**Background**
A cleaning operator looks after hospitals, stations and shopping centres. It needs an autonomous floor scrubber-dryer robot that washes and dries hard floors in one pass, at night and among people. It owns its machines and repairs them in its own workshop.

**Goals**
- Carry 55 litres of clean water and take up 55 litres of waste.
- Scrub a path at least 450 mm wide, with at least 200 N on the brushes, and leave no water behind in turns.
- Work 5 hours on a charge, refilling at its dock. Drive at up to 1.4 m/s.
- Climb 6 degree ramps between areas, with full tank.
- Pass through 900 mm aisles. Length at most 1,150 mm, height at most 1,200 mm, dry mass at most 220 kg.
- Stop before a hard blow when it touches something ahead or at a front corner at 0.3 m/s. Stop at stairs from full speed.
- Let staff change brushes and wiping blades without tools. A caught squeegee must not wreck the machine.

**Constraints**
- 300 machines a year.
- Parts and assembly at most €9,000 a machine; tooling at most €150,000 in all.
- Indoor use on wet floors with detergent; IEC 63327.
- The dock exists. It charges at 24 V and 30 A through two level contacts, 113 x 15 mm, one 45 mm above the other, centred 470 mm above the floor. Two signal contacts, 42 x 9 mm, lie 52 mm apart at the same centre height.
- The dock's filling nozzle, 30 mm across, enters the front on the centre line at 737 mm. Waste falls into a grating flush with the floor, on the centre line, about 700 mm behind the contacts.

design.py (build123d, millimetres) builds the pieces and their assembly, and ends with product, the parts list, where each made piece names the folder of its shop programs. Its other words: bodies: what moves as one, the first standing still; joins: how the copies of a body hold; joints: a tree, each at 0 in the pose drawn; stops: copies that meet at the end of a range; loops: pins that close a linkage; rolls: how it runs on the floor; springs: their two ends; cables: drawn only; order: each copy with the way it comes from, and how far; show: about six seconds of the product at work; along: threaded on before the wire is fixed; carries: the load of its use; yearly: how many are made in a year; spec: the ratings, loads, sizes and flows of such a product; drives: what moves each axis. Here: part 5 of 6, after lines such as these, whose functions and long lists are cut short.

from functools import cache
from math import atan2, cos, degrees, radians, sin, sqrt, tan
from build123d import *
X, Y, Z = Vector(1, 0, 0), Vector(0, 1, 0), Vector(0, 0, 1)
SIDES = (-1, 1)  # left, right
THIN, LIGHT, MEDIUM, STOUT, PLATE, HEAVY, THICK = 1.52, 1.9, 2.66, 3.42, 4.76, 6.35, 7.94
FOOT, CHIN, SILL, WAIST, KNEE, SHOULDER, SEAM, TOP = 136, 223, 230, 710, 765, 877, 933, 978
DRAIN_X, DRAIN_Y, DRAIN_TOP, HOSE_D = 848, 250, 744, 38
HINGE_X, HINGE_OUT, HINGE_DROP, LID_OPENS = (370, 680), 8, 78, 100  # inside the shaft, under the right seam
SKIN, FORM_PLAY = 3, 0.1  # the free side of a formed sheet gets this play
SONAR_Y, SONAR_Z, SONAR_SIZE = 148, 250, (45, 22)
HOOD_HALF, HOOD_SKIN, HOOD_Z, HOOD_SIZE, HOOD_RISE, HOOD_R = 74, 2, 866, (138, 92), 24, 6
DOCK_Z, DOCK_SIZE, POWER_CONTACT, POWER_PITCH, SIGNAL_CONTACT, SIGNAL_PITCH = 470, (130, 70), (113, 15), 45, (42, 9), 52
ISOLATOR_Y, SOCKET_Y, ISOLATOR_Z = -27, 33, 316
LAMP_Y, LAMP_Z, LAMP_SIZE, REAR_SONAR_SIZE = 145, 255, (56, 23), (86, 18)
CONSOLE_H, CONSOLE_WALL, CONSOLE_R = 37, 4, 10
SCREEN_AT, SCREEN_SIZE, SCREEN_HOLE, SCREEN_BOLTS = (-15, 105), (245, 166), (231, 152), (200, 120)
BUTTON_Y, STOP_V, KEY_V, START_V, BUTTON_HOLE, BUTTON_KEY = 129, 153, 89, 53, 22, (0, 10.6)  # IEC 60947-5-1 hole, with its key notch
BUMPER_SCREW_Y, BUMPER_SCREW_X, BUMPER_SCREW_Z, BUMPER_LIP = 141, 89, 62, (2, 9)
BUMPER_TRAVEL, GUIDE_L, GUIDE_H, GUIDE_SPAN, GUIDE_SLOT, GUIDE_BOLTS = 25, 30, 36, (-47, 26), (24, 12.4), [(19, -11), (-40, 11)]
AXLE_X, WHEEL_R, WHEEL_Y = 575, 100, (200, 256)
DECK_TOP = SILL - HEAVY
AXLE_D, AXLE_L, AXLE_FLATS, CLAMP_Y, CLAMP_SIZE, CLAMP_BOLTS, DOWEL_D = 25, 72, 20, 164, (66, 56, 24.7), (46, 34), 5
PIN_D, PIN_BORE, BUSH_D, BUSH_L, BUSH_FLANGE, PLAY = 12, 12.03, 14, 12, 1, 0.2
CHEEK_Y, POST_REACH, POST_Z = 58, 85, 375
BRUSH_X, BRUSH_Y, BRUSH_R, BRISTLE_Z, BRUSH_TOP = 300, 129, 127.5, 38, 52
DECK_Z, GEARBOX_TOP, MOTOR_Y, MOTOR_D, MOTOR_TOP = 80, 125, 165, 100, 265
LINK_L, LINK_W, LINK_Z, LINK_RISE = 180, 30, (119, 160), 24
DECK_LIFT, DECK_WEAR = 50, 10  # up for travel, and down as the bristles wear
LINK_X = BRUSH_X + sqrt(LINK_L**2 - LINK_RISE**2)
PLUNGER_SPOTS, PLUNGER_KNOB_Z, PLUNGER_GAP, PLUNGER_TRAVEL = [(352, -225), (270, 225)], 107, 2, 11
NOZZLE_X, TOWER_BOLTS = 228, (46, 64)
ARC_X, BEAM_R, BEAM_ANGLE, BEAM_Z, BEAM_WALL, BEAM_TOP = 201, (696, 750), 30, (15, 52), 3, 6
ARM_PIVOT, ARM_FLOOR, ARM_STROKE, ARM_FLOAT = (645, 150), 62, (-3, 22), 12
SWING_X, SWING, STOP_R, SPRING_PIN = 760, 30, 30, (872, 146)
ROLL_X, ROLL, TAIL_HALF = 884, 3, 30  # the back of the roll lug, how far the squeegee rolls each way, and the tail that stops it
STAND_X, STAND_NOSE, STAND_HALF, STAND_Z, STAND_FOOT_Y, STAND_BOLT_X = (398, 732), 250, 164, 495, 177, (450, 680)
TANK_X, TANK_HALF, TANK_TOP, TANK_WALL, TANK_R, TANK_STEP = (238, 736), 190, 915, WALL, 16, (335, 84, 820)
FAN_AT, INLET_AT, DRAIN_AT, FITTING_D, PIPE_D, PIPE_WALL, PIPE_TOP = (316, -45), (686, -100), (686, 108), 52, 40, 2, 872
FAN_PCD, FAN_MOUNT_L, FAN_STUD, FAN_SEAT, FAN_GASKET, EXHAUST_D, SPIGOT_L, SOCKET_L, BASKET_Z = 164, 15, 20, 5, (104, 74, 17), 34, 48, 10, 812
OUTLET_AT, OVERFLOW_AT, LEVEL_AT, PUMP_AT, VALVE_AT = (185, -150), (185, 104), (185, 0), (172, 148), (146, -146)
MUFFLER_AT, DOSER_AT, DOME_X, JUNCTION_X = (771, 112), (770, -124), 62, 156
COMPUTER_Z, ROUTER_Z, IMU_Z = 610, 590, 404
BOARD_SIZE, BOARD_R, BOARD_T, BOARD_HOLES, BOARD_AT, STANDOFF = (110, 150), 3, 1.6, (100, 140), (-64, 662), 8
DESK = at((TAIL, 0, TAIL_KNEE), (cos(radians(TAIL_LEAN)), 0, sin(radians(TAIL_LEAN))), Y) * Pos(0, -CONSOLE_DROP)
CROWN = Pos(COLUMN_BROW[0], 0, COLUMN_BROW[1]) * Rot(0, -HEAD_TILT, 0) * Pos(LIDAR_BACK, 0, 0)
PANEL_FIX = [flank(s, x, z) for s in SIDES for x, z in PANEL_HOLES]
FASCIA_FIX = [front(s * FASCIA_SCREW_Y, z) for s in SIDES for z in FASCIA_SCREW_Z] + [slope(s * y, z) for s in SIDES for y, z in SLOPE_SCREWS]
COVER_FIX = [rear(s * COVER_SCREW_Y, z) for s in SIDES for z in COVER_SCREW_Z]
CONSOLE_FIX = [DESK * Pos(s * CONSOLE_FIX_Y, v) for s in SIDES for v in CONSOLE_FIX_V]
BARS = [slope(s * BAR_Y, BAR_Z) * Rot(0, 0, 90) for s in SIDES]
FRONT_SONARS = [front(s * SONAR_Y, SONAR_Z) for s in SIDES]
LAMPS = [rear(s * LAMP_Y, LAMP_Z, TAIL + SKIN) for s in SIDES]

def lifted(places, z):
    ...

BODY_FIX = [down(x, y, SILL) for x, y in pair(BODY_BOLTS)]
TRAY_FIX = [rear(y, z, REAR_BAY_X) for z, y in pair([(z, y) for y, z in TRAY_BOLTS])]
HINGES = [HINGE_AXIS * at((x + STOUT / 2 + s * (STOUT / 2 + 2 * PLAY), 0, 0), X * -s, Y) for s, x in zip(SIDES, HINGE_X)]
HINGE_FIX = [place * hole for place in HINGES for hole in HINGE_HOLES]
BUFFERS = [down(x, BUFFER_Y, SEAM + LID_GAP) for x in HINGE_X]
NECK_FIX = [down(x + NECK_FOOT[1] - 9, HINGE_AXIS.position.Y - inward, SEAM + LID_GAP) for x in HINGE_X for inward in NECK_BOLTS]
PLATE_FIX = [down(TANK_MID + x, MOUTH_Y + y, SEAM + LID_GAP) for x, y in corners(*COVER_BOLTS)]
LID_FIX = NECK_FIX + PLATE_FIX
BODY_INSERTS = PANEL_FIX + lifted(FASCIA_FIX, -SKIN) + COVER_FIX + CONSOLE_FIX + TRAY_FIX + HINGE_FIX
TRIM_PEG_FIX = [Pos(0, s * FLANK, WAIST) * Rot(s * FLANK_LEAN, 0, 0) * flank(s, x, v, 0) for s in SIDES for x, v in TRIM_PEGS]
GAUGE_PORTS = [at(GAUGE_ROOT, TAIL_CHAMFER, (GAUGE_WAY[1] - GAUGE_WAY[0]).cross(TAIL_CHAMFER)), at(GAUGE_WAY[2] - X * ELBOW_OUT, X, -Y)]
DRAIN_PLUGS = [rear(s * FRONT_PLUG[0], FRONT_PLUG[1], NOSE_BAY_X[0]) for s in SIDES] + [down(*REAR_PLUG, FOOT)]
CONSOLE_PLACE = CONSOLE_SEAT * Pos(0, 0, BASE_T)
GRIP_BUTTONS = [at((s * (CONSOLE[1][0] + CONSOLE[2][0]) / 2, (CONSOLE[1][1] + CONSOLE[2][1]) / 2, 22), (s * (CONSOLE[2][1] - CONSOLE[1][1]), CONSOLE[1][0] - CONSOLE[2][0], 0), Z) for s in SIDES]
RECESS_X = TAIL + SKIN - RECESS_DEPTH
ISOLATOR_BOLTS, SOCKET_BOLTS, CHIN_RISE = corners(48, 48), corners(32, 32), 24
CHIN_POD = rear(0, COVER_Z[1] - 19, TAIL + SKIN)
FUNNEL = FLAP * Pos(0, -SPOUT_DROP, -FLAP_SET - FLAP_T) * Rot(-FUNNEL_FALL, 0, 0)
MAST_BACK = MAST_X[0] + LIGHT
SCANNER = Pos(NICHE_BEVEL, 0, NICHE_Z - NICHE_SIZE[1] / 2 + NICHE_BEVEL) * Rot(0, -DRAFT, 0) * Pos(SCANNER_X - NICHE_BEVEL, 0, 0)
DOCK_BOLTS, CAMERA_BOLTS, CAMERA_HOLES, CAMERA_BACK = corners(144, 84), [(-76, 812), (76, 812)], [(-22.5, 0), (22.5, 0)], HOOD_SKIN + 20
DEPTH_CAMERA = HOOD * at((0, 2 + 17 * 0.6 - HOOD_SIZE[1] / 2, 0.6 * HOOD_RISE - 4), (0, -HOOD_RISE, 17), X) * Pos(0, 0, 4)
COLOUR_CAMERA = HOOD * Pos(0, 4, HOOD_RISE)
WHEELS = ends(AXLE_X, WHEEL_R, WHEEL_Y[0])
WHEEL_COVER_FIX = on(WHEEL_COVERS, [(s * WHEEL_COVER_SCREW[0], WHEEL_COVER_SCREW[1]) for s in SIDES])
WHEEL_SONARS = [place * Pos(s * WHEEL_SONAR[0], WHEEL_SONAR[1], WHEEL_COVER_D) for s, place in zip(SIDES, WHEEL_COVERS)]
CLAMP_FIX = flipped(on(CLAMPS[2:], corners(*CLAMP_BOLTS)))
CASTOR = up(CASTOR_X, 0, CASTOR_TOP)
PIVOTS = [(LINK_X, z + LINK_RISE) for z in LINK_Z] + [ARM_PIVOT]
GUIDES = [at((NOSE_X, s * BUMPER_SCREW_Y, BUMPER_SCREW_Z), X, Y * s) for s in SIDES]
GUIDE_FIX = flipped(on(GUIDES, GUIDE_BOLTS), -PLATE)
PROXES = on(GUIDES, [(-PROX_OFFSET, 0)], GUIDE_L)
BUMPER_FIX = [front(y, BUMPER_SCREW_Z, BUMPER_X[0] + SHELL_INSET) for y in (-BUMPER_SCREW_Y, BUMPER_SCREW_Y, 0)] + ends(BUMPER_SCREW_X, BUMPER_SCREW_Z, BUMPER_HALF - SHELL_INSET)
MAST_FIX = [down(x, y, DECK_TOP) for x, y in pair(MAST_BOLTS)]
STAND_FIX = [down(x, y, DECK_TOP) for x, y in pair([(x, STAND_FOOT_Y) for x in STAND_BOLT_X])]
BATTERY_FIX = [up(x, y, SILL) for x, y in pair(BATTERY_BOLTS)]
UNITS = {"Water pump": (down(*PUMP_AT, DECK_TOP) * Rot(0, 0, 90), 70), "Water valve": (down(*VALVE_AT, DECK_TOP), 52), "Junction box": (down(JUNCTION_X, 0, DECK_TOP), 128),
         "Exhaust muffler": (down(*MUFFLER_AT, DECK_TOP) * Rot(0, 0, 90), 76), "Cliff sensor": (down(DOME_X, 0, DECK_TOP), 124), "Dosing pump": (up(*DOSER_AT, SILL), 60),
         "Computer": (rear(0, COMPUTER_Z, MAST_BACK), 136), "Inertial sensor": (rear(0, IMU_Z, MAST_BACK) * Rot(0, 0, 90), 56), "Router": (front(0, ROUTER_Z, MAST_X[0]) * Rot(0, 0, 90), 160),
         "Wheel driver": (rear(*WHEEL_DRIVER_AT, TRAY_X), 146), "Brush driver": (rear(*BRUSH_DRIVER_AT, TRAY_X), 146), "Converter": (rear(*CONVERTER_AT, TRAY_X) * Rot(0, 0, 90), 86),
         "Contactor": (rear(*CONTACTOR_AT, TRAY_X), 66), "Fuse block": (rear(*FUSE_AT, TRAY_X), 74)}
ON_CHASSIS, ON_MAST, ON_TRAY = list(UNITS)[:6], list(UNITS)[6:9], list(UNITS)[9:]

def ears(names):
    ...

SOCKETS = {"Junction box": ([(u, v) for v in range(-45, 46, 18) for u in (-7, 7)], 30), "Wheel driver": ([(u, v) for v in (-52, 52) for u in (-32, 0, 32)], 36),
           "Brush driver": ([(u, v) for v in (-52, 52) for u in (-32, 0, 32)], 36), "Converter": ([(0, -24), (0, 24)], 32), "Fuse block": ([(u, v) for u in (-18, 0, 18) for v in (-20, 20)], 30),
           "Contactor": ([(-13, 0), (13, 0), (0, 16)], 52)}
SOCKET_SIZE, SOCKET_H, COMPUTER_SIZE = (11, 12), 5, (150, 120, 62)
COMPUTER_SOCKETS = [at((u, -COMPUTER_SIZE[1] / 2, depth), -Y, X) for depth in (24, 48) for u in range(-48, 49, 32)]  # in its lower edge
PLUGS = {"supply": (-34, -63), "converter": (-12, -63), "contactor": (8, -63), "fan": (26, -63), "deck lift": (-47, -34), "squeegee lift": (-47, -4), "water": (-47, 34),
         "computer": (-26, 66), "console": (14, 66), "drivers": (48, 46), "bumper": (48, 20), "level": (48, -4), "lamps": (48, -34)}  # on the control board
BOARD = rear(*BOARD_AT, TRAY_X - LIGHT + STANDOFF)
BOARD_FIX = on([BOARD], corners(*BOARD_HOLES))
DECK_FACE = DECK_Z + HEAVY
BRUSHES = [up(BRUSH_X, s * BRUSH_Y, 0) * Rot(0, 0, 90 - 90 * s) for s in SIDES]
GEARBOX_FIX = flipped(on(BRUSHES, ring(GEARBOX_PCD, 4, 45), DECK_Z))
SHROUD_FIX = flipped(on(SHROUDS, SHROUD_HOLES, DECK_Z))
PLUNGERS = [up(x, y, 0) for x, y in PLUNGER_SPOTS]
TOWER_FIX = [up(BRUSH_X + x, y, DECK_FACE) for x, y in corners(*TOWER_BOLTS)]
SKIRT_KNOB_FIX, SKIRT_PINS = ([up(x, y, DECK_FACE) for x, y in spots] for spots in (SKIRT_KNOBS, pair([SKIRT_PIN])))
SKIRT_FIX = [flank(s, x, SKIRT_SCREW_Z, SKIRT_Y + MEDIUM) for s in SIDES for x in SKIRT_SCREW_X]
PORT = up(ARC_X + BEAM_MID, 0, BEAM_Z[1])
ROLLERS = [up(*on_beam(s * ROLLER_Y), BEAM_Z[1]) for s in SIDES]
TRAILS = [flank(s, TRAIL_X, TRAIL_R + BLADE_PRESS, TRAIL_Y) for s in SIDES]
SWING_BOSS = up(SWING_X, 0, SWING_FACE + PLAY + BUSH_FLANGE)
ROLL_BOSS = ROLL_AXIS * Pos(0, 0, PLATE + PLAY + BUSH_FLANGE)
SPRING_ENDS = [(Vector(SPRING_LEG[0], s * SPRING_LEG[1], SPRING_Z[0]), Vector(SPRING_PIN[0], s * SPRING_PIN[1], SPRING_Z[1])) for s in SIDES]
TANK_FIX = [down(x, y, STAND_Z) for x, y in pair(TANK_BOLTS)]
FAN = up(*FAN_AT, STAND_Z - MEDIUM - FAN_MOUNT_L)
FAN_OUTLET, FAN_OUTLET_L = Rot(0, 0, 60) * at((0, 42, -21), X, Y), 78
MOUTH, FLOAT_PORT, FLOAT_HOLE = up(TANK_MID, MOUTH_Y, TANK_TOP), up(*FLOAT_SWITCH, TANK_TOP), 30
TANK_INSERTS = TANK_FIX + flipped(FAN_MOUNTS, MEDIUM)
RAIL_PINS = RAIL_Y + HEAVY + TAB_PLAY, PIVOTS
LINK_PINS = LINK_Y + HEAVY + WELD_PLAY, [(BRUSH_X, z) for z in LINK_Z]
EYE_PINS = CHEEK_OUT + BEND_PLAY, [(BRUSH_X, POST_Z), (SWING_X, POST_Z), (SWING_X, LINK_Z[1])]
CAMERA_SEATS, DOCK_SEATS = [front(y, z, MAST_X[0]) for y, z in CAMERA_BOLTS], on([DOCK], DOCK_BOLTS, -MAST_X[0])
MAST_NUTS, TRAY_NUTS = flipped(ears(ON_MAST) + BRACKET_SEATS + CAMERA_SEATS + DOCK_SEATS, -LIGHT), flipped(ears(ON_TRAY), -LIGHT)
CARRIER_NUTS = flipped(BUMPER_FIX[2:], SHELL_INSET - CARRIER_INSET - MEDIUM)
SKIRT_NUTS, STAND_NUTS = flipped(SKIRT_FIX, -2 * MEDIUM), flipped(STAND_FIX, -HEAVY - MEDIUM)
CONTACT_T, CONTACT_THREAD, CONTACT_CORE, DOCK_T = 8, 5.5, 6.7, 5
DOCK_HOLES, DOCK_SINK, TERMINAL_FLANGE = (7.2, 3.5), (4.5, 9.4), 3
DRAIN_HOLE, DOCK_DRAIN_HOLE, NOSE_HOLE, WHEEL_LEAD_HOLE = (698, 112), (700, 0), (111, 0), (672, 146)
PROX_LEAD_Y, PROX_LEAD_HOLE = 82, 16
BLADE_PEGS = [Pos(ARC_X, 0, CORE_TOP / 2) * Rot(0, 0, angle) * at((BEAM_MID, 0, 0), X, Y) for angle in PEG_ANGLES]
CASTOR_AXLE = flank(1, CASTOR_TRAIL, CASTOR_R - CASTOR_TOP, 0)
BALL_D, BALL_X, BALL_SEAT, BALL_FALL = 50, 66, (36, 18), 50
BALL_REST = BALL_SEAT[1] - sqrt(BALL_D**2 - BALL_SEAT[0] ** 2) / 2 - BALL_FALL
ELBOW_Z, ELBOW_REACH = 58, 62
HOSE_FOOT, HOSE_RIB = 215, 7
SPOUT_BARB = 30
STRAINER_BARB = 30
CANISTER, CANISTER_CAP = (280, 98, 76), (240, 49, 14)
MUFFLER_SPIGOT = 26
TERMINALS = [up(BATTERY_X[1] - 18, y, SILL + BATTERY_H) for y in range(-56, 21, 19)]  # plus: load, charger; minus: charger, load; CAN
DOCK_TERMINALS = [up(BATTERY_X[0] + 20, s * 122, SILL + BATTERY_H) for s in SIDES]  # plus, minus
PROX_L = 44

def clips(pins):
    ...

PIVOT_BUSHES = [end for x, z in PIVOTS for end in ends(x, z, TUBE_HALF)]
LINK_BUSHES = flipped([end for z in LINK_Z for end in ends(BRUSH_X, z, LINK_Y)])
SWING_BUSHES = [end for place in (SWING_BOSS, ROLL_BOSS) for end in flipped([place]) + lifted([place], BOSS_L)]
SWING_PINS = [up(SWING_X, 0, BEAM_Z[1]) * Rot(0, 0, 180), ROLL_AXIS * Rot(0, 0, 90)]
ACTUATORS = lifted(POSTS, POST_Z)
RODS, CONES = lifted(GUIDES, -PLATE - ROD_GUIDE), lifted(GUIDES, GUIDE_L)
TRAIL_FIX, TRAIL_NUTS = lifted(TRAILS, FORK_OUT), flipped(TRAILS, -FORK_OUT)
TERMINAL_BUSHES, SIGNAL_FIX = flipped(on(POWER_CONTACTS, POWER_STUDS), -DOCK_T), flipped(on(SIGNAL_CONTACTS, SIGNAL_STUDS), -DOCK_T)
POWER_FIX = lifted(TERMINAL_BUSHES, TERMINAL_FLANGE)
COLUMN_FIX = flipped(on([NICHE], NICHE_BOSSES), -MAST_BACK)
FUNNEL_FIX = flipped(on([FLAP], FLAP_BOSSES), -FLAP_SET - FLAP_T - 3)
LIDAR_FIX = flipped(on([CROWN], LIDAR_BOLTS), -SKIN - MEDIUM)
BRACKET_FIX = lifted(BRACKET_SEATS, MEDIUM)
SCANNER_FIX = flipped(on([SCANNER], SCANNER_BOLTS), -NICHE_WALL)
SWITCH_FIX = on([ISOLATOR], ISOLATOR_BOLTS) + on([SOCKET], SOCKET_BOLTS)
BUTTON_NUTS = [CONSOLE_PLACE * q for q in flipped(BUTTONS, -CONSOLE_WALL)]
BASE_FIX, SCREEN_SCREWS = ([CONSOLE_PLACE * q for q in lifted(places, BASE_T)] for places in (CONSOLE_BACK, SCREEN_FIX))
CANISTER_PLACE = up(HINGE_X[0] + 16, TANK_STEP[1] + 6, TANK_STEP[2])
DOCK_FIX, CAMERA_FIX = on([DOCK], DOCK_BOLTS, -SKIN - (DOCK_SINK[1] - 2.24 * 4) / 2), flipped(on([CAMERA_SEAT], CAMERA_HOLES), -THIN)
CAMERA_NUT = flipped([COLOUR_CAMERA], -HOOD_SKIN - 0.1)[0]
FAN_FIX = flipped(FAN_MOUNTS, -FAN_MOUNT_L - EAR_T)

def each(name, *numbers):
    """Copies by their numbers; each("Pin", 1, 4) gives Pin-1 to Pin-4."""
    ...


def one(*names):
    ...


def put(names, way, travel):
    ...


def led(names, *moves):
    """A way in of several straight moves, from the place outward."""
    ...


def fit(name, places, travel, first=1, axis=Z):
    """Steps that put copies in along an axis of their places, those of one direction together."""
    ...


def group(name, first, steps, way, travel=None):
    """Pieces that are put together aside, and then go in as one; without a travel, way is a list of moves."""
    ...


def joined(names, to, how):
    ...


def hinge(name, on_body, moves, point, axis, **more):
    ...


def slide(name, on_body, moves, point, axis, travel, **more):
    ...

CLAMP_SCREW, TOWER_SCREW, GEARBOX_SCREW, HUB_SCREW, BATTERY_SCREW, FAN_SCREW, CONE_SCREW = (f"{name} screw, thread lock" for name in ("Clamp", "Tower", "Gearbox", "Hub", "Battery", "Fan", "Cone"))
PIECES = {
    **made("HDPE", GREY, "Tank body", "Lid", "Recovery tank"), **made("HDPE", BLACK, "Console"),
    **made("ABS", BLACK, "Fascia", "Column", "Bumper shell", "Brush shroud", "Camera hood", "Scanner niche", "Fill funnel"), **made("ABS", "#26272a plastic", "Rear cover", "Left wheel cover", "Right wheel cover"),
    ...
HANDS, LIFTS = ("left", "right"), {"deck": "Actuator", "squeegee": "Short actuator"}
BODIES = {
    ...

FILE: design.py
    "deck": one("Deck plate", "Deck tower") + each(TOWER_SCREW, 1, 4) + each("Link pin", 1, 2) + each("Link pin clip", 1, 4) + each("Eye spacer", 3, 4) + each("Brush gearbox", 1, 2) + each("Brush motor", 1, 2)
    + each(GEARBOX_SCREW, 1, 8) + each("Brush shroud", 1, 2) + each("Shroud screw", 1, 6) + each("Plunger bush", 1, 2) + each("Plunger spring", 1, 2) + each("Release stop", 1, 2) + each("Water nozzle", 1, 2)
    + one(*[f"{hand} skirt{part}" for hand in ("Left", "Right") for part in ("", " plate", " carrier")]) + each("Skirt strip", 1, 2) + each("Skirt rivet", 1, 6) + each("Skirt screw", 1, 4) + each("Skirt nut", 1, 4) + each("Skirt knob", 1, 4) + each("Skirt pin", 1, 2),
    **{f"{hand} brush": [f"{name}-{k}" for name in ("Brush shaft", "Brush hub", "Hub washer", HUB_SCREW, "Brush centre", "Brush back", "Brush bristles")] + each("Hub magnet", 3 * k - 2, 3 * k) for k, hand in enumerate(HANDS, 1)},
    **{f"{hand} plunger": one(f"Release pin-{k}", f"Release knob-{k}") for k, hand in enumerate(HANDS, 1)},
    **{f"{which} actuator {part}": one(f"{kind} {part}") for which, kind in LIFTS.items() for part in ("case", "rod")},
    "squeegee arm": one("Squeegee arm", "Pivot tube-3", "Pivot boss-1", "Eye pin-3") + each("Pivot bush", 5, 6) + each("Swing bush", 1, 2) + each("Eye pin clip", 5, 6) + each("Eye spacer", 7, 8),
    "swing plate": one("Swing plate", "Swing pin", "Swing clip", "Swing stop screw", "Swing stop nut", "Pivot boss-2") + each("Swing bush", 3, 4),
    "squeegee": one("Beam plate", "Roll lug", "Swing pin-2", "Swing clip-2", "Squeegee beam", "Blade clamp", "Front blade", "Rear blade", "Suction port", "Suction elbow", "Elbow clamp", "Bubble level", "Roller screw", "Long roller screw", "Stud nut")
    + each("Blade peg", 1, len(BLADE_PEGS)) + one("Left end cap", "Right end cap")
    + [copy for name in ("Spring anchor", "Anchor nut", "Knob screw", "Squeegee knob", "Roller sleeve", "Roller washer", "Roller nut", "Trail fork", "Trail sleeve", "Trail screw", "Trail nut") for copy in each(name, 1, 2)],
    **{f"{hand} roller": [f"End roller-{k}"] for k, hand in enumerate(HANDS, 1)},
    **{f"{hand} trailing wheel": [f"Trailing wheel-{k}"] for k, hand in enumerate(HANDS, 1)},
    "lid": one("Lid", "Tank cover") + each("Lid nut", 1, len(LID_FIX)) + each("Lid screw", 1, 4) + each("Tank cover screw", 1, 4) + each("Cover spacer", 5, 8) + each("Gooseneck", 1, 2) + each("Hinge shaft", 1, 2) + each("Lid buffer", 1, 2),
    "float": ["Float ball-1"],
}

# MIG fillets, the rails' with spacer bars between them
STEEL_WELDS = [
    *joined(each("Rail", 1, 2) + each("Bulkhead", 1, 2) + each("Axle hanger", 1, 2) + each("Actuator post", 1, 2) + each("Spring leg", 1, 2) + each("Harness post", 1, 2), "Base plate", "weld"),
    *joined(["Castor bridge"] * 2 + each("Bulkhead", 1, 2) + ["Nose plate"], each("Rail", 1, 2) * 2 + ["Castor bridge"], "weld"),
    *joined(each("Lift link", 1, 4), ["Pivot tube-1"] * 2 + ["Pivot tube-2"] * 2, "weld"), *joined(["Pivot tube-3", "Pivot boss-1"], "Squeegee arm", "weld"),
    *joined(each("Stand leg", 1, 2), "Tank stand", "weld"), *joined(["Mast"], "Mast foot", "weld"),
]
# TIG
SQUEEGEE_WELDS = [
    *joined(["Swing pin", "Pivot boss-2", "Swing pin-2", "Roll lug"], ["Swing plate", "Swing plate", "Roll lug", "Beam plate"], "weld"),
    *joined(each("Trail fork", 1, 2) + ["Suction port", "Left end cap", "Right end cap"], "Squeegee beam", "weld"),
]
# Spin-welded; the tank is then tried for leaks, with its inserts set.
TANK_WELDS = joined(["Outlet boss", "Overflow pipe"], "Tank body", "weld")
# Solvent cement, PVC to PVC
PIPE_JOINS = joined(each("Standpipe", 1, 2) + ["Pipe collar", "Inlet bend", "Float valve", "Drain valve"], ["Tank fitting", "Fan fitting", "Standpipe", "Standpipe", "Standpipe-2", "Tank fitting-2"], "glue")
# Among the press fits, nuts and standoffs are clinched, and the level tube is pushed over barbs
# The isolator's handle turns a quarter on its switch, and buttons, key switch, valves and float switch move inside their units; all are listed as fixed
JOINS = [
    *STEEL_WELDS, *SQUEEGEE_WELDS, *TANK_WELDS, *PIPE_JOINS,
    *joined(each("Swing bush", 1, 4), [f"Pivot boss-{k}" for k in (1, 1, 2, 2)], "press"), *joined(each("Blade peg", 1, len(BLADE_PEGS)), "Blade clamp", "glue"),
    *joined(each("Clamp pin", 1, 4) * 2, [f"Axle clamp-{k}" for k in (1, 1, 2, 2, 3, 3, 4, 4)], "press"), *joined(each("Skirt pin", 1, 2), "Deck plate", "press"),
    *joined(each("Pivot bush", 1, 6), [f"Pivot tube-{k}" for k in (1, 1, 2, 2, 3, 3)], "press"), *joined(each("Link bush", 1, 4), each("Lift link", 1, 4), "press"),
    *joined(each("Plunger bush", 1, 2), "Deck plate", "press"), *joined(each("Board standoff", 1, 4) + each("Tray nut", 1, len(TRAY_NUTS)), "Electrics tray", "press"),
    *joined(each("Mast nut", 1, len(MAST_NUTS)), "Mast", "press"), *joined(each("Carrier nut", 1, 3), "Bumper carrier", "press"),
    *joined(each("Skirt nut", 1, 4) + each("Stand nut", 1, 4), [name for name in ("Left skirt carrier", "Right skirt carrier", "Stand leg-1", "Stand leg-2") for _ in range(2)], "press"),
    *joined(each("Hub magnet", 1, 6), ["Brush hub-1"] * 3 + ["Brush hub-2"] * 3, "glue"), *joined(["Brush centre-1"] * 3 + ["Brush centre-2"] * 3, each("Hub magnet", 1, 6), "magnet"),
    *joined(["Front blade", "Rear blade"], "Blade clamp", "clamp"), *joined(["Elbow clamp"], "Suction elbow", "clamp"), *joined(["Suction elbow"], "Suction port", "press"), *joined(["Bubble level"], "Squeegee beam", "glue"),
    *joined(each("Body insert", 1, len(BODY_INSERTS)) + each("Foot insert", 1, 6), "Tank body", "stake"),
    *joined(each("Tank insert", 1, len(TANK_INSERTS)), "Recovery tank", "stake"), *joined(each("Console insert", 1, 4), "Console", "stake"),
    *joined(each("Gauge elbow", 1, 2) + each("Trim peg", 1, 10) + each("Drain plug", 1, 3) + ["Hose clip", "Fill grommet", "Level sensor"], "Tank body", "snap"), *joined(["Float switch"], "Recovery tank", "snap"),
    *joined(each("Lead grommet", 1, 2) + ["Hose grommet", "Drain spout", "Nose edge guard"], "Base plate", "snap"), *joined(each("Nose grommet", 1, 2), "Nose plate", "snap"), *joined(["Mast edge guard"], "Mast", "snap"),
    *joined(each("Trim peg", 1, 10), ["Side trim-1"] * 5 + ["Side trim-2"] * 5, "glue"), *joined(["Level tube"] * 2, each("Gauge elbow", 1, 2), "press"), *joined(["Drain hose"], "Hose clip", "clamp"),
    *joined(["Lid seal"], "Recovery tank", "press"), *joined(["Detergent canister"], "Recovery tank", "rests"),
    *joined(each("Lid buffer", 1, 2), "Lid", "snap"), *joined(["Console gasket", "Fan gasket"], ["Console base", "Vacuum fan"], "glue"), *joined(["Isolator handle"], "Isolator", "press"),
    *joined(each("Lid nut", 1, len(LID_FIX)), "Lid", "stake"), *joined(each("Grip button", 1, 2) + each("Grip cap", 1, 2), "Console", "snap"),
    *joined(each("Sonar", 1, 4) + ["Rear sonar"] + each("Tail lamp", 1, 2), ["Fascia"] * 2 + ["Left wheel cover", "Right wheel cover", "Chin pod"] + ["Rear cover"] * 2, "snap"),
    *joined(each("Light bar", 1, 2), "Fascia", "snap"), *joined(["Chin pod"], "Rear cover", "glue"), *joined(["Scanner niche", "Flap bezel"], "Column", "glue"),
]

JOINTS = [
    *[hinge(f"{hand} wheel", "frame", f"{hand} wheel", place.position, Y) for hand, place in zip(HANDS, WHEELS)],
    hinge("castor swivel", "frame", "castor fork", CASTOR.position, Z), hinge("castor wheel", "castor fork", "castor wheel", (CASTOR * CASTOR_AXLE).position, Y),
    # The bumper also floats 6 mm sideways, and yaws about either cone; only its straight stroke is listed
    slide("bumper", "frame", "bumper", GUIDES[0].position, X, [0, BUMPER_TRAVEL]),
    hinge("deck actuator eye", "frame", "deck actuator case", ACTUATORS[0].position, Y),
    # The deck goes below 0 only as the bristles wear, and the squeegee as its blades bend.
    slide("deck lift", "deck actuator case", "deck actuator rod", ACTUATORS[0].position, Z, [-DECK_WEAR, DECK_LIFT]),
    hinge("lower links", "frame", "lower links", (LINK_X, 0, PIVOTS[0][1]), Y), hinge("upper links", "frame", "upper links", (LINK_X, 0, PIVOTS[1][1]), Y),
    hinge("deck level", "lower links", "deck", (BRUSH_X, 0, LINK_Z[0]), Y),
    *[hinge(f"{hand} brush", "deck", f"{hand} brush", (place * Pos(0, 0, DECK_Z)).position, Z) for hand, place in zip(HANDS, BRUSHES)],
    # With the deck raised, a plunger goes on to PLUNGER_TRAVEL, where its knob meets the release stop, and tips the brush off its magnets; the range ends where it meets the brush
    *[slide(f"{hand} brush release", "deck", f"{hand} plunger", (place * Pos(0, 0, DECK_Z)).position, -Z, [0, PLUNGER_GAP]) for hand, place in zip(HANDS, PLUNGERS)],
    hinge("squeegee actuator eye", "frame", "squeegee actuator case", ACTUATORS[1].position, Y),
    slide("squeegee lift", "squeegee actuator case", "squeegee actuator rod", ACTUATORS[1].position, Z, list(ARM_STROKE)),
    # The arm also rides up on the actuator's pin by ARM_FLOAT, in its slots; it is listed hanging on the pin
    hinge("squeegee arm", "frame", "squeegee arm", (ARM_PIVOT[0], 0, ARM_PIVOT[1]), -Y),
    hinge("squeegee swing", "squeegee arm", "swing plate", SWING_BOSS.position, Z, range=[-SWING, SWING]),
    hinge("squeegee roll", "swing plate", "squeegee", ROLL_BOSS.position, X, range=[-ROLL, ROLL], after={"squeegee lift": ARM_STROKE[1]}),
    slide("float", "frame", "float", (FAN_AT[0] + BALL_X, FAN_AT[1], PIPE_TOP + BALL_REST), Z, [0, BALL_FALL], holds_by="load"),
    *[hinge(f"{hand} roller", "squeegee", f"{hand} roller", (place * Pos(0, 0, 14)).position, Z) for hand, place in zip(HANDS, ROLLERS)],
    *[hinge(f"{hand} trailing wheel", "squeegee", f"{hand} trailing wheel", place.position, Y) for hand, place in zip(HANDS, TRAILS)],
    # The lid with its cover weighs on the hinges with 7 N m at most.
    hinge("lid", "frame", "lid", HINGES[0].position, -X, range=[0, LID_OPENS], holds_by=one("Hinge barrel", "Hinge shaft")),
]


def link_frame(k):
    return group(f"links {k}", [f"Pivot tube-{k}"], [put(f"Lift link-{2 * k - 1}", -Y, 30), put(f"Lift link-{2 * k}", Y, 30), *fit("Pivot bush", PIVOT_BUSHES[2 * k - 2:2 * k], 20, 2 * k - 1),
                                                    *fit("Link bush", LINK_BUSHES[2 * k - 2:2 * k], 15, 2 * k - 1)], Z, 100)


def skirt_steps(k, hand):
    inward = Y * -SIDES[k - 1]
    return [*group(f"{hand} carrier", [f"{hand} skirt carrier"], fit("Skirt nut", SKIRT_NUTS[2 * k - 2:2 * k], 10, 2 * k - 1), [Z * 18, inward * -60]), *fit("Skirt knob", SKIRT_KNOB_FIX[2 * k - 2:2 * k], 20, 2 * k - 1),
            *group(f"{hand} skirt", [f"{hand} skirt plate"], [put(f"{hand} skirt", inward, 30), put(f"Skirt strip-{k}", inward, 20), put(each("Skirt rivet", 3 * k - 2, 3 * k), -inward, 20)], -inward, 100),
            *fit("Skirt screw", SKIRT_FIX[2 * k - 2:2 * k], 20, 2 * k - 1)]


def pinned(name, k, pins):
    return [put(f"{name}-{k}", Y, 2 * pins[0] + 20), *fit(f"{name} clip", clips(pins)[2 * k - 2:2 * k], 20, 2 * k - 1, -X)]


def mounted(names, screw):
    return [put(name, UNITS[name][0], 160) for name in names] + fit(screw, ears(names), 160)


DECK = [
    put("Deck tower", Z, 30), *fit(TOWER_SCREW, TOWER_FIX, 14), *link_frame(1), *link_frame(2), put(["Actuator case", "Actuator rod"], Z, 60), put(each("Eye spacer", 3, 4), -X, 50),
    *pinned("Link pin", 1, LINK_PINS), *pinned("Link pin", 2, LINK_PINS), put(each("Plunger bush", 1, 2) + each("Skirt pin", 1, 2), Z, 20),
    *[put([f"Brush gearbox-{k}", f"Brush motor-{k}", f"Brush shaft-{k}"], Z, 60) for k in (1, 2)], *fit(GEARBOX_SCREW, GEARBOX_FIX, 25),
    put(each("Brush shroud", 1, 2), -Z, 50), *fit("Shroud screw", SHROUD_FIX, 15), put(each("Water nozzle", 1, 2), Z, 30),
    put(each("Release pin", 1, 2), -Z, 70), put(each("Release stop", 1, 2), Z, 40), put(each("Plunger spring", 1, 2), Z, 40), put(each("Release knob", 1, 2), Z, 25),
    *[step for k in (1, 2) for step in group(f"hub {k}", [f"Brush hub-{k}"], [put(each("Hub magnet", 3 * k - 2, 3 * k), -Z, 10)], -Z, 40)],
    put(each("Hub washer", 1, 2), -Z, 10), put(each(HUB_SCREW, 1, 2), -Z, 25), *[put([f"Brush centre-{k}", f"Brush back-{k}", f"Brush bristles-{k}"], -Z, 30) for k in (1, 2)],
    *skirt_steps(1, "Left"), *skirt_steps(2, "Right")]
ARM = [
    put("Pivot tube-3", Y, 170), put("Pivot boss-1", Z, 30), *fit("Pivot bush", PIVOT_BUSHES[4:], 20, 5), *fit("Swing bush", SWING_BUSHES[:2], 20),
    *group("swing plate", ["Swing plate"], [put("Swing pin", -Z, 70), put("Pivot boss-2", Z, 20), *fit("Swing bush", SWING_BUSHES[2:], 20, 3), put("Swing stop screw", Z, 20), put("Swing stop nut", -Z, 15)], -Z, 80), put("Swing clip", X, 20),
    *group("beam plate", ["Beam plate"], [put("Roll lug", Z, 20), put("Swing pin-2", X, 70), put(each("Spring anchor", 1, 2), Z, 20), put(each("Anchor nut", 1, 2), -Z, 15)], X, 80), *fit("Swing clip", SWING_PINS[1:], 20, 2, -X),
    put(["Short actuator case", "Short actuator rod"], Z, 60), put(each("Eye spacer", 7, 8), X, 60), *pinned("Eye pin", 3, EYE_PINS)]
BLADES = [
    *fit("Blade peg", BLADE_PEGS, 55, axis=-Z), put(each("Knob screw", 1, 2), -Z, 60), put("Front blade", -X, 20), put("Rear blade", X, 20)]
SQUEEGEE = [
    put("Suction port", Z, 20), put("Left end cap", -Y, 20), put("Right end cap", Y, 20), put(each("Trail fork", 1, 2), X, 20), put(["Long roller screw", "Roller screw"], -Z, 80),
    *[put(each(name, 1, 2), Z, 45) for name in ("Roller sleeve", "End roller", "Roller washer")], put("Stud nut", Z, 20), put(each("Roller nut", 1, 2), Z, 20), *group("blades", ["Blade clamp"], BLADES, -Z, 60),
    *[step for k in (1, 2) for step in group(f"trailing wheel {k}", [f"Trailing wheel-{k}"], [put(f"Trail sleeve-{k}", Y, 30)], X, 50)],
    *fit("Trail screw", TRAIL_FIX, 40), *fit("Trail nut", TRAIL_NUTS, 15), put("Bubble level", Z, 10), put("Elbow clamp", Z, 30), put("Suction elbow", Z, 40)]
RECOVERY = [
    put("Stand leg-1", -Y, 20), put("Stand leg-2", Y, 20), *fit("Stand nut", STAND_NUTS, 10),
    *group("recovery tank", ["Recovery tank"], [*fit("Tank insert", TANK_INSERTS, 25), put("Float switch", Z, 110), led(["Tank fitting-1"], Z * 60, X * -100, Z * 420), led(["Tank fitting-2"], Z * 60, X * -100, Y * -160, Z * 420),
                                                put("Fan fitting", Z, 450), put(each("Fitting nut", 1, 3), -Z, 50)], Z, 70),
    *fit("Tank screw", TANK_FIX, 25), put(each("Fan mount", 1, 3), -Z, 25), *group("fan", ["Vacuum fan"], [put("Fan gasket", Z, 10)], -Z, 40), *fit(FAN_SCREW, FAN_FIX, 15), put("Drain valve", -Z, 40),
    put(each("Standpipe", 1, 2), Z, 450), led(["Pipe collar"], Z * 76, X * -40, Z * 60), put("Debris basket", Z, 120), put("Basket knob", Z, 120), put("Inlet bend", Z, 70), put(["Float valve", "Float ball"], Z, 140),
    put("Lid seal", Z, 20), put("Detergent canister", Z, 100)]

BODY = [
    *fit("Body insert", BODY_INSERTS, 25), *fit("Foot insert", BODY_FIX, 30), put("Fill grommet", -X, 15), put(["Outlet boss", "Level sensor"], -Z, 30), put("Overflow pipe", -Z, 460), *fit("Drain plug", DRAIN_PLUGS, 16),
    put("Hose clip", Y, 25), *fit("Gauge elbow", GAUGE_PORTS, 30), put("Level tube", X, 30),
    put("Side panel-1", -Y, 10), put("Side panel-2", Y, 10), *fit("Panel screw", PANEL_FIX, 25),
    *fit("Trim peg", TRIM_PEG_FIX, 15), put("Side trim-1", -Y, 10), put("Side trim-2", Y, 10),
    *group("lid", ["Lid"], [*fit("Lid nut", LID_FIX, 16), *fit("Lid buffer", BUFFERS, 10), put(each("Gooseneck", 1, 2), -Z, 15), *fit("Lid screw", NECK_FIX, 15),
                            *fit("Cover spacer", PLATE_FIX, 15, 5), put("Tank cover", -Z, 15), *fit("Tank cover screw", PLATE_FIX, 30),
                            *[put([f"Hinge barrel-{k}", f"Hinge shaft-{k}"], X * s, 15) for k, s in enumerate(SIDES, 1)]], [Y * -3, Z * 140]),
    led(each("Hinge screw", 1, len(HINGE_FIX)), Y * -45, Z * -900)]
MAST = [
    put("Mast", Z, 20), *fit("Mast nut", MAST_NUTS, 10), put("Mast edge guard", -X, 10), *mounted(ON_MAST, "Mast unit screw"),
    put("Scanner niche", -X, 130), *fit("Column screw", COLUMN_FIX, 100), put("Low lidar", -X, 140), *fit("Low lidar screw", SCANNER_FIX, 30), *fit("Dock spacer", DOCK_SEATS, 10),
    *group("contacts", ["Contact plate"], [put(each("Power contact", 1, 2) + each("Signal contact", 1, 2), -X, 15), *fit("Terminal bush", TERMINAL_BUSHES, 10), *fit("Power terminal screw", POWER_FIX, 14), *fit("Signal terminal screw", SIGNAL_FIX, 12)], -X, 35),
    *fit("Dock screw", DOCK_FIX, 35), *group("depth camera", ["Camera bracket"], [put("Depth camera", DEPTH_CAMERA, 25), *fit("Camera screw", CAMERA_FIX, 10)], -X, 30), *fit("Camera bracket screw", CAMERA_SEATS, 12)]
COLUMN = [
    *group("fill port", ["Flap bezel"], [put("Fill flap", X, 10), put("Fill funnel", X, 10), *fit("Funnel screw", FUNNEL_FIX, 18)], X, 40),
    *group("hood", ["Camera hood"], [put("Colour camera", COLOUR_CAMERA, 20), put("Camera nut", CAMERA_NUT, 15)], Z * 0.3 - X, 40),
    put(["Lidar base", "Lidar window", "Lidar cap"], CROWN, 20), *group("mast", ["Mast foot"], MAST, [X * 72, Plane(FUNNEL).z_dir * -130]),
    put("Lidar bracket", X - Z * 0.1, 150), *fit("Lidar screw", LIDAR_FIX, 40), *fit("Bracket screw", BRACKET_FIX, 100)]
CONSOLE_STEPS = [
    *fit("Console insert", BASE_FIX, 25), put(["Emergency stop button", "Key switch", "Start button", "Grip cap-1", "Grip cap-2"], DESK, 45), *fit("Button nut", BUTTON_NUTS, 50),
    *fit("Grip button", [CONSOLE_PLACE * q for q in GRIP_BUTTONS], 25), put("Touchscreen", DESK, 60), put("Console base", BASE_FIX[0], 15), *fit("Console back screw", BASE_FIX, 25), *fit("Screen screw", SCREEN_SCREWS, 12),
    put("Console gasket", BASE_FIX[0], 10)]
ORDER = [
    {"put": ["Base plate-1"]}, put(each("Actuator post", 1, 2) + each("Harness post", 1, 2), Z, 20), put(each("Rail", 1, 2), -Z, 20), put(each("Bulkhead", 1, 2) + each("Axle hanger", 1, 2) + each("Spring leg", 1, 2), -Z, 20), put("Castor bridge", -Z, 20),
    put("Nose plate", -X, 20), put(each("Bumper guide", 1, 2) + each("Nose grommet", 1, 2), X, 20), *fit("Guide screw", GUIDE_FIX, 30), put(each("Bumper switch", 1, 2), -X, 45), put(each("Bumper switch nut", 1, 2), -X, 20),
    put(ON_CHASSIS[:4], -Z, 160), put("Cliff sensor", -X, 80), *fit("Under unit screw", ears(ON_CHASSIS[:5]), 160),
    put(["Castor plate", "Castor fork", "Castor wheel"], -Z, 20), put(each("Castor screw", 1, 4), -Z, 24), put(each("Castor nut", 1, 4), Z, 14),
    *group("deck", ["Deck plate"], DECK, -Z, 360), *pinned("Rail pin", 1, RAIL_PINS), *pinned("Rail pin", 2, RAIL_PINS), put(each("Eye spacer", 1, 2), Z, 40), *pinned("Eye pin", 1, EYE_PINS),
    *group("squeegee arm", ["Squeegee arm"], ARM, -Z, 360), *pinned("Rail pin", 3, RAIL_PINS), put(each("Eye spacer", 5, 6), Z, 40), *pinned("Eye pin", 2, EYE_PINS),
    put(each("Centring spring", 1, 2), -Z, 60), *mounted(ON_CHASSIS[5:], "Rear unit screw"),
    *[step for k in (1, 2) for step in group(f"wheel {k}", [f"Axle clamp-{k + 2}"], [put([f"Hub motor stator-{k}", f"Hub motor rotor-{k}", f"Tyre-{k}"], Z, 30), put(f"Axle clamp-{k}", Z, 30),
                                                                                     put(each("Clamp pin", 2 * k - 1, 2 * k), Z, 55)], -Z, 210)], *fit(CLAMP_SCREW, CLAMP_FIX, 65),
    put(each("Bumper spring", 1, 2), -X, 20),
    *group("bumper", ["Bumper shell"], [*group("carrier", ["Bumper carrier"], fit("Carrier nut", CARRIER_NUTS, 10), -Z, 40), *fit("Bumper screw", BUMPER_FIX[2:], 15), put(each("Bumper rod", 1, 2), X, 10), *fit("Rod screw", BUMPER_FIX[:2], 20)], -X, 180),
    *fit("Bumper cone", CONES, 15), *fit(CONE_SCREW, CONES, 30), *group("squeegee", ["Squeegee beam"], SQUEEGEE, X, 150), put(each("Squeegee knob", 1, 2), Z, 25),
    put(each("Lead grommet", 1, 2) + ["Hose grommet", "Drain spout", "Nose edge guard"], Z, 25), put("Battery", Z, 180), *fit(BATTERY_SCREW, BATTERY_FIX, 230), *group("recovery", ["Tank stand"], RECOVERY, Z, 260), *fit("Stand screw", STAND_FIX, 230),
    *group("body", ["Tank body"], BODY, Z, 850), led(["Strainer"], Z * -70, Y * -200), put(["Body screw-1", "Body screw-4"], -Z, 230), led(each("Body screw", 2, 3), Z * -70, Y * -200), led(each("Body screw", 5, 6), Z * -70, Y * 200), put("Drain hose", Y, 50),
    *group("fascia", ["Fascia"], [*fit("Light bar", BARS, 15), *fit("Sonar", FRONT_SONARS, 18)], -X, 60), *fit("Fascia screw", FASCIA_FIX, 25),
    *group("column", ["Column"], COLUMN, [Plane(FUNNEL).z_dir * 20, X * -200]), *fit("Mast screw", MAST_FIX, 230),
    *group("electrics", ["Electrics tray"], [put(each("Board standoff", 1, 4) + each("Tray nut", 1, len(TRAY_NUTS)), -X, 12), *mounted(ON_TRAY, "Tray unit screw"), put("Control board", X, 15), *fit("Board screw", BOARD_FIX, 10)], X, 120), *fit("Tray screw", TRAY_FIX, 25),
    *group("rear cover", ["Rear cover"], [*fit("Tail lamp", LAMPS, 18), put("Chin pod", X, 10), put("Rear sonar", X, 18), put("Isolator", -X, 10), put("Isolator handle", X, 20), put("Charge socket", -X, 20), *fit("Switch screw", SWITCH_FIX, 12)], X, 110),
    *fit("Cover screw", COVER_FIX, 25), *group("console", ["Console"], CONSOLE_STEPS, DESK, 30), *fit("Console screw", CONSOLE_FIX, 25),
    *fit("Cover spacer", WHEEL_COVER_FIX, 10), put("Left wheel cover", -Y, 25), put("Right wheel cover", Y, 25), *fit("Wheel cover screw", WHEEL_COVER_FIX, 25), *fit("Sonar", WHEEL_SONARS, 18, 3),
]


# ---------------------------------------------------------------- cables and hoses
def cable(d, *way, finish="black rubber"):
    """Straight runs between corners. The name of a body hands the cable over to it, in a slack bow round the next corner."""
    body, stops = "frame", []
    for item in [step for part in way for step in (part if isinstance(part, list) else [part])]:
        if isinstance(item, str):
            body = item
        else:
            stops.append((body, Vector(item)))
    legs = [b - a for (_, a), (_, b) in zip(stops, stops[1:])]
    through = [(*stops[0], legs[0])]
    for k, (body, corner) in enumerate(stops[1:-1]):
        a, b, before = legs[k], legs[k + 1], stops[k][0]
        room = min(0.98 * (corner - through[-1][1]).length, b.length * (0.98 if k == len(legs) - 2 else 0.55))
        cut = room if before != body else min(room, max(3.6 * d * tan(radians(a.get_angle(b) / 2)), d))
        through += [(before, corner - a.normalized() * cut, a), (body, corner + b.normalized() * cut, b)]
    through.append((*stops[-1], legs[-1]))
    return {"d": d, "finish": finish, "through": [[body, [round(v, 1) for v in point], [round(v, 3) for v in heading.normalized()]] for body, point, heading in through]}


def out_of(place, *heights):
    return [(place * Pos(0, 0, h)).position for h in heights]


def socket(name, k, reach=28):
    if name == "Computer":
        return out_of(UNITS[name][0] * COMPUTER_SOCKETS[k], SOCKET_H, SOCKET_H + reach)
    spots, face = SOCKETS[name]
    return out_of(UNITS[name][0] * Pos(spots[k]), face + SOCKET_H, face + SOCKET_H + reach)


def plug(name, shift=0, reach=50):
    """Cables that share a plug lie shift apart."""
    u, v = PLUGS[name]
    return out_of(BOARD * (Pos(u + shift, v) if abs(v) > 60 else Pos(u, v + shift)), BOARD_T, reach)


def back(way):
    return way[::-1]


LANE_Y, RISER_X = 153, 118


def lane(side, k, top=570):
    """Down the side of the rear bay, and forward between battery and stand."""
    x, z = 836 + 8 * k, 384 - 12 * k
    return [(x, side * LANE_Y, top), (x, side * LANE_Y, z), (376, side * LANE_Y, z)]


def to_junction(k):
    return back(socket("Junction box", k))


def down_the_bay(y, top):
    """From a height in the front bay, through the window in the base plate."""
    return [(RISER_X + 6, y, top), (RISER_X + 6, y, 160)]


def to_nose(side, k, j):
    """On from a lane: past the deck actuator and through the base plate."""
    y = side * (56 - 8 * j)
    return [(370, side * (96 + 6 * j), 384 - 12 * k), (300, side * (76 + 8 * j), 336), (246, side * (76 + 8 * j), 296), (246, y, 262), (246, y, 206)]


def outside_rail(side, j):
    """On from a lane: down past the base plate's edge, and forward along the rail."""
    return [(372, side * 142, 214 - 8 * j), (362, side * 88, 214 - 8 * j)]


def to_computer(k, y):
    """Down behind the computer, and up into a socket in its lower edge; all these are plugged in before the column goes on."""
    face, below = socket("Computer", k, 40 - 12 * (k // 4))
    return [(RISER_X - 14, y, below.Z), below, face]


def from_console(*points):
    return [(CONSOLE_PLACE * Pos(point)).position for point in points]


def sonar_lead(s, k):
    return cable(4, (8, s * SONAR_Y, SONAR_Z + 8), (8, s * SONAR_Y, 290), (10, s * 124, 300), (40, s * 111, 300), (RISER_X + 6, s * 114, 300), down_the_bay(s * 50, 280), to_junction(k))


def over_battery(k):
    foot, top = out_of(TERMINALS[k], 5, 24)
    return [foot, top, top + X * 120]


def to_fan(shift):
    return [(FAN_AT[0] + shift, -130, 412), (FAN_AT[0] + shift, FAN_AT[1] - 43, 412)]


def wheel_lead(s, k):
    x, y = WHEEL_LEAD_HOLE
    return cable(8, socket("Wheel driver", k, 30), ([(885, -20, 570)] if s < 0 else []), lane(s, 7, 540)[:2], (x, s * y, 300), (x, s * y, 170), (x - 24, s * 104, WHEEL_R), (AXLE_X, s * 100, WHEEL_R), (AXLE_X, s * (WHEEL_Y[0] - AXLE_L), WHEEL_R))


RED, HOSE, TUBE = "#b3201c rubber", "#1a1a1b rubber", "white plastic"
CABLES = [
    # battery, fuses, isolator, contactor and drivers
    cable(8, over_battery(0), (800, -44, 386), (878, -43, 380), back(socket("Fuse block", 0, 30)), finish=RED),
    cable(8, socket("Fuse block", 1, 42), (890, -14, 372), (846, -14, 372), (846, -14, ISOLATOR_Z + 29), finish=RED),
    cable(8, (846, -42, ISOLATOR_Z + 29), (846, -42, 372), (896, -70, 376), back(socket("Contactor", 0, 25)), finish=RED),
    cable(8, socket("Contactor", 1, 25), (896, -30, 500), (890, 0, 490), back(socket("Brush driver", 0, 32)), finish=RED),
    cable(8, socket("Contactor", 1, 25), (896, -50, 560), back(socket("Wheel driver", 0, 32)), finish=RED),
    cable(8, over_battery(3), (800, 44, 386), (884, 64, 386), back(socket("Brush driver", 1, 29))),
    cable(8, socket("Brush driver", 1, 38), back(socket("Wheel driver", 1, 38))),
    cable(8, over_battery(1), (796, 18, 384), (812, 28, 374), (812, 28, ISOLATOR_Z), (RECESS_X - 32, SOCKET_Y - 5, ISOLATOR_Z), finish=RED),
    cable(8, over_battery(2), (796, 32, 386), (812, 38, 376), (812, 38, ISOLATOR_Z), (RECESS_X - 32, SOCKET_Y + 5, ISOLATOR_Z)),
    cable(4, socket("Contactor", 0, 14), (886, -70, 412), (880, -20, 410), back(socket("Fuse block", 4, 26)), finish=RED),
    cable(4, socket("Fuse block", 5, 40), (880, -40, 570), back(plug("supply", -2, 60)), finish=RED),
    cable(4, plug("supply", 2, 52), (874, 6, 580), (880, 6, 440), (880, 50, 420), back(socket("Brush driver", 1, 20))),
    cable(4, over_battery(4), (800, 74, 392), (876, 96, 392), (876, 96, 500), back(socket("Brush driver", 5, 20))),
    cable(5, plug("converter", 0, 48), back(socket("Converter", 0, 20))),
    cable(4, plug("contactor", 0, 70), (892, -70, 520), back(socket("Contactor", 2, 18))),
    cable(4, plug("drivers"), back(socket("Wheel driver", 3, 18))), cable(4, socket("Wheel driver", 4, 18), back(socket("Brush driver", 4, 18))),
    # dock contacts; each lead parts at a 50 A plug under the nose
    *[cable(6, out_of(terminal, 5, 22), (372, s * 122, 467), to_nose(s, -1, 0), (RISER_X - 6, s * 60, 206), (RISER_X - 6, s * 60, 250), (RISER_X - 2, s * 70, 290), (RISER_X - 2, s * 70, DOCK_Z - s * POWER_PITCH / 2), (60, s * 35, DOCK_Z - s * POWER_PITCH / 2),
            (SKIN + DOCK_T + TERMINAL_FLANGE + 2.2, s * 35, DOCK_Z - s * POWER_PITCH / 2), finish=finish) for s, terminal, finish in zip(SIDES, DOCK_TERMINALS, (RED, "black rubber"))],
    *[cable(3, out_of(screw, 1.6, 44), back(socket("Computer", 1))) for screw in SIGNAL_FIX[1:3]],
    # motors
    wheel_lead(-1, 2), wheel_lead(1, 5),
    *[cable(8, socket("Brush driver", k, 26), ([(888, -20, 500), (890, -130, 490)] if s < 0 else []), lane(s, 3, 450)[:2], (390, s * LANE_Y, 348), (372, s * (MOTOR_Y + 10), 370), "deck", (BRUSH_X, s * MOTOR_Y, 372), (BRUSH_X, s * MOTOR_Y, MOTOR_TOP))
      for s, k in ((-1, 3), (1, 2))],
    cable(6, plug("deck lift", 0, 36), lane(-1, 2), (368, -100, 360), "deck actuator case", (BRUSH_X - 42, -90, POST_Z - 34), (BRUSH_X - 42, -22, POST_Z - 34)),
    cable(6, plug("squeegee lift", 0, 64), (886, -132, 620), (886, -132, 372), (SWING_X + 42, -70, 372), "squeegee actuator case", (SWING_X + 42, -60, POST_Z - 34), (SWING_X + 42, -22, POST_Z - 34)),
    cable(5, socket("Contactor", 1, 18), (890, -56, 404), (884, -25, 404), back(socket("Fuse block", 2, 30)), finish=RED),
    cable(5, socket("Fuse block", 3, 46), (895, -120, 408), (836, -LANE_Y, 394), (780, -LANE_Y, 394), (750, -LANE_Y, 408), (376, -LANE_Y, 408), to_fan(8), finish=RED),
    cable(5, out_of(TERMINALS[3], 5, 14), (600, 0, 459), (600, -LANE_Y, 459), (590, -LANE_Y, 420), (376, -LANE_Y, 420), to_fan(0)),
    cable(4, plug("fan", 0, 56), (880, -140, 590), lane(-1, -1, 560), to_fan(-8)),
    cable(4, plug("water", -9, 44), (862, -165, 650), (862, -165, 330), (DOSER_AT[0], -130, 330), (*DOSER_AT, SILL + 56)),
    cable(4, plug("water", -3, 66), (886, 130, 690), (840, 165, 540), (830, 165, 444), (780, 165, 444), (760, 148, 436), (DRAIN_AT[0] + 32, 150, STAND_Z - 66), (DRAIN_AT[0] + 32, DRAIN_AT[1] + 24, STAND_Z - 66)),
    cable(5, plug("water", 3, 72), (892, 130, 700), lane(1, 4), outside_rail(1, 0), (226, 88, 214), (220, 134, 200), (PUMP_AT[0] + 26, 134, 200)),
    cable(4, plug("water", 9, 52), lane(-1, 4, 640), outside_rail(-1, 0), (200, -88, 214), (VALVE_AT[0], -100, 208), (VALVE_AT[0], VALVE_AT[1] + 18, 208)),
    # leads that end at the junction box under the nose, and the one trunk from there to the computer in the column
    cable(6, socket("Converter", 1, 30), lane(-1, 0, 520), to_nose(-1, 0, 1), (222, -30, 160), to_junction(9)),
    cable(5, plug("computer", 1.5, 30), lane(-1, 1, 690), to_nose(-1, 1, 2), (222, -14, 160), to_junction(7)),
    cable(6, from_console((*SCREEN_AT, CONSOLE_H - 26), (*SCREEN_AT, -22)), (868, 20, 765), (872, 140, 745), lane(1, 0, 690), to_nose(1, 0, 1), (222, 30, 160), to_junction(3)),
    cable(4, (DOME_X + 22, -9, 195), (RISER_X - 14, -9, 195), (RISER_X - 14, -9, 160), to_junction(6)),
    sonar_lead(-1, 8), sonar_lead(1, 2),
    *[cable(4, out_of(sonar, -12, -186), (RISER_X + 14, s * 92, 198), (RISER_X + 14, s * 68, 172), (150, s * 64, 160), to_junction(k)) for s, sonar, k in zip(SIDES, WHEEL_SONARS, (11, 1))],
    *[cable(4, [(bar * Pos(0, -s * u, -8)).position for u in (7.3, 74)], down_the_bay(s * 58, 790), to_junction(k)) for s, bar, k in zip(SIDES, BARS, (10, 0))],
    cable(12, socket("Junction box", 4, 40), (RISER_X - 10, 12, 150), (RISER_X - 10, 12, 256), (RISER_X - 10, 86, 268), (RISER_X - 10, 86, 400), (RISER_X - 10, 12, 480), back(socket("Computer", 6, 50))),
    # the column's own sensors
    cable(6, out_of(CROWN, HOOD_SKIN + FORM_PLAY, -60), (RISER_X - 14, -44, 790), to_computer(4, -44)),
    cable(4, out_of(DEPTH_CAMERA, -CAMERA_BACK, -44), (70, 10, 850), (RISER_X - 14, 44, 790), to_computer(7, 44)),
    cable(4, out_of(COLOUR_CAMERA, -12, -40), (60, 0, 858), (RISER_X - 14, 36, 790), to_computer(3, 36)),
    cable(5, out_of(SCANNER, 0, -30), (RISER_X - 14, -84, 265), (RISER_X - 14, -84, 400), to_computer(5, -16)),
    cable(4, (MAST_BACK + 20, 0, IMU_Z), (70, 0, IMU_Z), back(socket("Computer", 2, 50))),
    cable(4, (14, -12, ROUTER_Z - 40), (14, -12, ROUTER_Z - 70), (42, -12, ROUTER_Z - 70), back(socket("Computer", 0, 25))),
    # inputs and lamps of the control board
    *[cable(4, plug("bumper", 4 * s, 62), (884, s * 128, 672), lane(s, 5, 600), outside_rail(s, 1), (170, s * 88, 160), (146, s * 96, 120), (100, s * PROX_LEAD_Y, BUMPER_SCREW_Z),
            (6, s * PROX_LEAD_Y, BUMPER_SCREW_Z), back(out_of(prox, -PROX_L, -PROX_L - 10))) for s, prox in zip(SIDES, PROXES)],
    cable(4, plug("level", -4, 56), (880, -128, 640), lane(-1, 6, 600), to_nose(-1, 6, 3), (226, 0, 214), (LEVEL_AT[0] + 11, 0, 214)),
    cable(4, plug("level", 4, 44), (884, 120, 640), (846, 160, 520), (750, 160, 510), (735, 190, 490), (280, 196, 490), (280, 194, TANK_TOP + 12), back(out_of(FLOAT_PORT, 5, 12))),
    *[cable(3, plug("lamps", 6 * s, 74), (894, s * 140, 610), (872, s * 165, 560), (872, s * 165, LAMP_Z + 30), back(out_of(lamp, -12, -32))) for s, lamp in zip(SIDES, LAMPS)],
    cable(4, plug("lamps", 0, 60), back(out_of(CHIN_POD, CHIN_RISE - 12, -24))),
    *[cable(4, from_console((BUTTON_Y, v, CONSOLE_H - 34), (BUTTON_Y, v, -14)), (868, 90, 768), back(plug("console", 6 * k - 6, 44))) for k, v in enumerate((STOP_V, KEY_V, START_V))],
    *[cable(3, from_console(*out_of(button, -16, -30), (s * 214, 32, 18), (s * 160, 27, 12), (SCREEN_AT[0] + s * 126, 34, 7), (SCREEN_AT[0] + s * 118, 72, 7), (u, 96, 7), (u, 96, -18)), (866, u / 2, 766), back(plug("console", 12 * s, 44))) for s, button, u in zip(SIDES, GRIP_BUTTONS, (-30, 112))],
    # suction hose, exhaust hose, drain hoses, the water's way from strainer to brushes, and the detergent's from canister to valve
    cable(38, "squeegee", (PORT.position.X, -ELBOW_REACH, BEAM_Z[1] + ELBOW_Z), "frame", (PORT.position.X, -162, BEAM_Z[1] + ELBOW_Z), (832, -172, 134), (806, -104, 166), (850, -72, 224), (826, -100, 340), (*INLET_AT, 350), (*INLET_AT, STAND_Z - SPIGOT_L), finish=HOSE),
    cable(EXHAUST_D, out_of(FAN * FAN_OUTLET, FAN_OUTLET_L, FAN_OUTLET_L + 40), (400, 78, 469), (620, 50, 469), (MUFFLER_AT[0], 50, 469), (*MUFFLER_AT, 380), (*MUFFLER_AT, DECK_TOP + MUFFLER_SPIGOT), finish=HOSE),
    cable(28, (*DRAIN_AT, STAND_Z - 125), (*DRAIN_HOLE, 300), (*DRAIN_HOLE, 186), (730, 154, 180), (820, 154, 170), (876, 158, 160), (874, 236, 150), (DRAIN_X, DRAIN_Y, 180), (DRAIN_X, DRAIN_Y, HOSE_FOOT), finish=HOSE),
    cable(24, (DRAIN_AT[0], DRAIN_AT[1] - 50, STAND_Z - 76), (DRAIN_AT[0] + 8, 0, STAND_Z - 76), (*DOCK_DRAIN_HOLE, 340), (*DOCK_DRAIN_HOLE, SILL + SPOUT_BARB), finish=HOSE),
    cable(9, (OUTLET_AT[0] - 14, OUTLET_AT[1], SILL - STRAINER_BARB), (VALVE_AT[0] + 17, OUTLET_AT[1], SILL - STRAINER_BARB), finish=TUBE),
    cable(9, (VALVE_AT[0] - 17, -134, 186), (RISER_X, -130, 186), (RISER_X, 130, 186), (PUMP_AT[0] - 26, 134, 186), finish=TUBE),
    cable(9, (PUMP_AT[0] - 26, 160, 210), (RISER_X - 12, 160, 210), (RISER_X - 6, 166, 146), "deck", (150, 140, 106), (NOZZLE_X - 16, BRUSH_Y, DECK_FACE + 12)),
    cable(9, (PUMP_AT[0] - 10, 132, DECK_TOP - 50), (164, 128, 128), (164, -60, 128), "deck", (150, -140, 110), (NOZZLE_X - 16, -BRUSH_Y, DECK_FACE + 12)),
    cable(5, out_of(CANISTER_PLACE * Pos(CANISTER_CAP[:2]), *[CANISTER[2] + CANISTER_CAP[2] + h for h in (0, 16)]), (640, 194, 926), (640, 196, 500), (700, 196, 480), (738, 176, 450), (742, 148, 400), (742, 148, 240), (742, 70, 240),
          (790, 40, 240), (DOSER_AT[0] + 14, -70, 246), (DOSER_AT[0] + 8, DOSER_AT[1] + 20, 246), finish=TUBE),
    cable(5, (DOSER_AT[0] - 22, DOSER_AT[1], 270), (720, -140, 270), (376, -142, 270), outside_rail(-1, 3), (200, -88, 190), (VALVE_AT[0], -100, 190), (VALVE_AT[0], VALVE_AT[1] + 18, 190), finish=TUBE),
]

product = {
    "name": "Autonomous floor scrubber-dryer robot",
    "yearly": 300,
    "pieces": PIECES,
    "bodies": BODIES,
    "joins": JOINS,

    "joints": JOINTS,
    "loops": [{"between": ["upper links", "deck"], "at": [BRUSH_X, 0, LINK_Z[1]], "axis": [0, 1, 0]},
              {"between": ["deck actuator rod", "deck"], "at": [BRUSH_X, 0, LINK_Z[1]], "axis": [0, 1, 0]},
              {"between": ["squeegee actuator rod", "squeegee arm"], "at": [SWING_X, 0, LINK_Z[1]], "axis": [0, 1, 0]}],
    "stops": [{"joint": "bumper", "at": 0, "between": ["Bumper cone-1", "Bumper guide-1"]}, {"joint": "bumper", "at": BUMPER_TRAVEL, "between": ["Bumper rod-1", "Nose plate-1"]},
              *[{"joint": f"{hand} brush release", "at": value, "between": [f"{a}-{k}", f"{b}-{k}"]} for k, hand in enumerate(HANDS, 1) for value, a, b in ((0, "Release pin", "Plunger bush"), (PLUNGER_GAP, "Release pin", "Brush back"))],
              *[{"joint": "squeegee swing", "at": s * SWING, "between": ["Swing stop screw-1", "Squeegee arm-1"]} for s in SIDES],
              *[{"joint": "squeegee roll", "at": s * ROLL, "between": ["Roll lug-1", "Swing plate-1"]} for s in SIDES],
              {"joint": "lid", "at": 0, "between": ["Lid buffer-1", "Tank body-1"]}, {"joint": "lid", "at": LID_OPENS, "between": ["Gooseneck-1", "Tank body-1"]}],
    "springs": [*[{"copy": f"Bumper spring-{k}", "from": ["bumper", rod.position], "to": ["frame", seat.position]} for k, (rod, seat) in enumerate(zip(RODS, lifted(GUIDES, -PLATE)), 1)],
                *[{"copy": f"Plunger spring-{k}", "from": ["deck", (q * Pos(0, 0, DECK_FACE + BUSH_FLANGE)).position], "to": [f"{hand} plunger", (q * Pos(0, 0, PLUNGER_KNOB_Z)).position]} for k, (hand, q) in enumerate(zip(HANDS, PLUNGERS), 1)],
                *[{"copy": f"Centring spring-{k}", "from": ["frame", a], "to": ["squeegee", b]} for k, (a, b) in enumerate(SPRING_ENDS, 1)]],
    # The trailing wheels roll too, once the blades are pressed down by BLADE_PRESS; the blades are drawn straight
    "rolls": {"along": [-1, 0, 0], "wheels": [["left wheel", "Tyre-1"], ["right wheel", "Tyre-2"], ["castor wheel", "Castor wheel-1"]]},
    # The wheels have spring brakes; what holds a lift is its self-locking screw
    "drives": [*[{"joint": f"{hand} wheel", "by": [f"Hub motor stator-{k}", f"Hub motor rotor-{k}"], "rated": 20, "peak": 50, "speed": 804, "brake": True} for k, hand in enumerate(HANDS, 1)],
               *[{"joint": f"{hand} brush", "by": [f"Brush gearbox-{k}", f"Brush shaft-{k}"], "rated": 9, "peak": 20, "speed": 1320} for k, hand in enumerate(HANDS, 1)],
               *[{"joint": f"{which} lift", "by": one(f"{kind} case", f"{kind} rod"), "rated": 1000, "peak": 1200, "speed": 12, "brake": True} for which, kind in LIFTS.items()]],
    "carries": [{"on": ["Tank body-1"], "newtons": 540}, {"on": ["Recovery tank-1"], "newtons": 540}],  # 55 litres of clean water, and 55 of waste
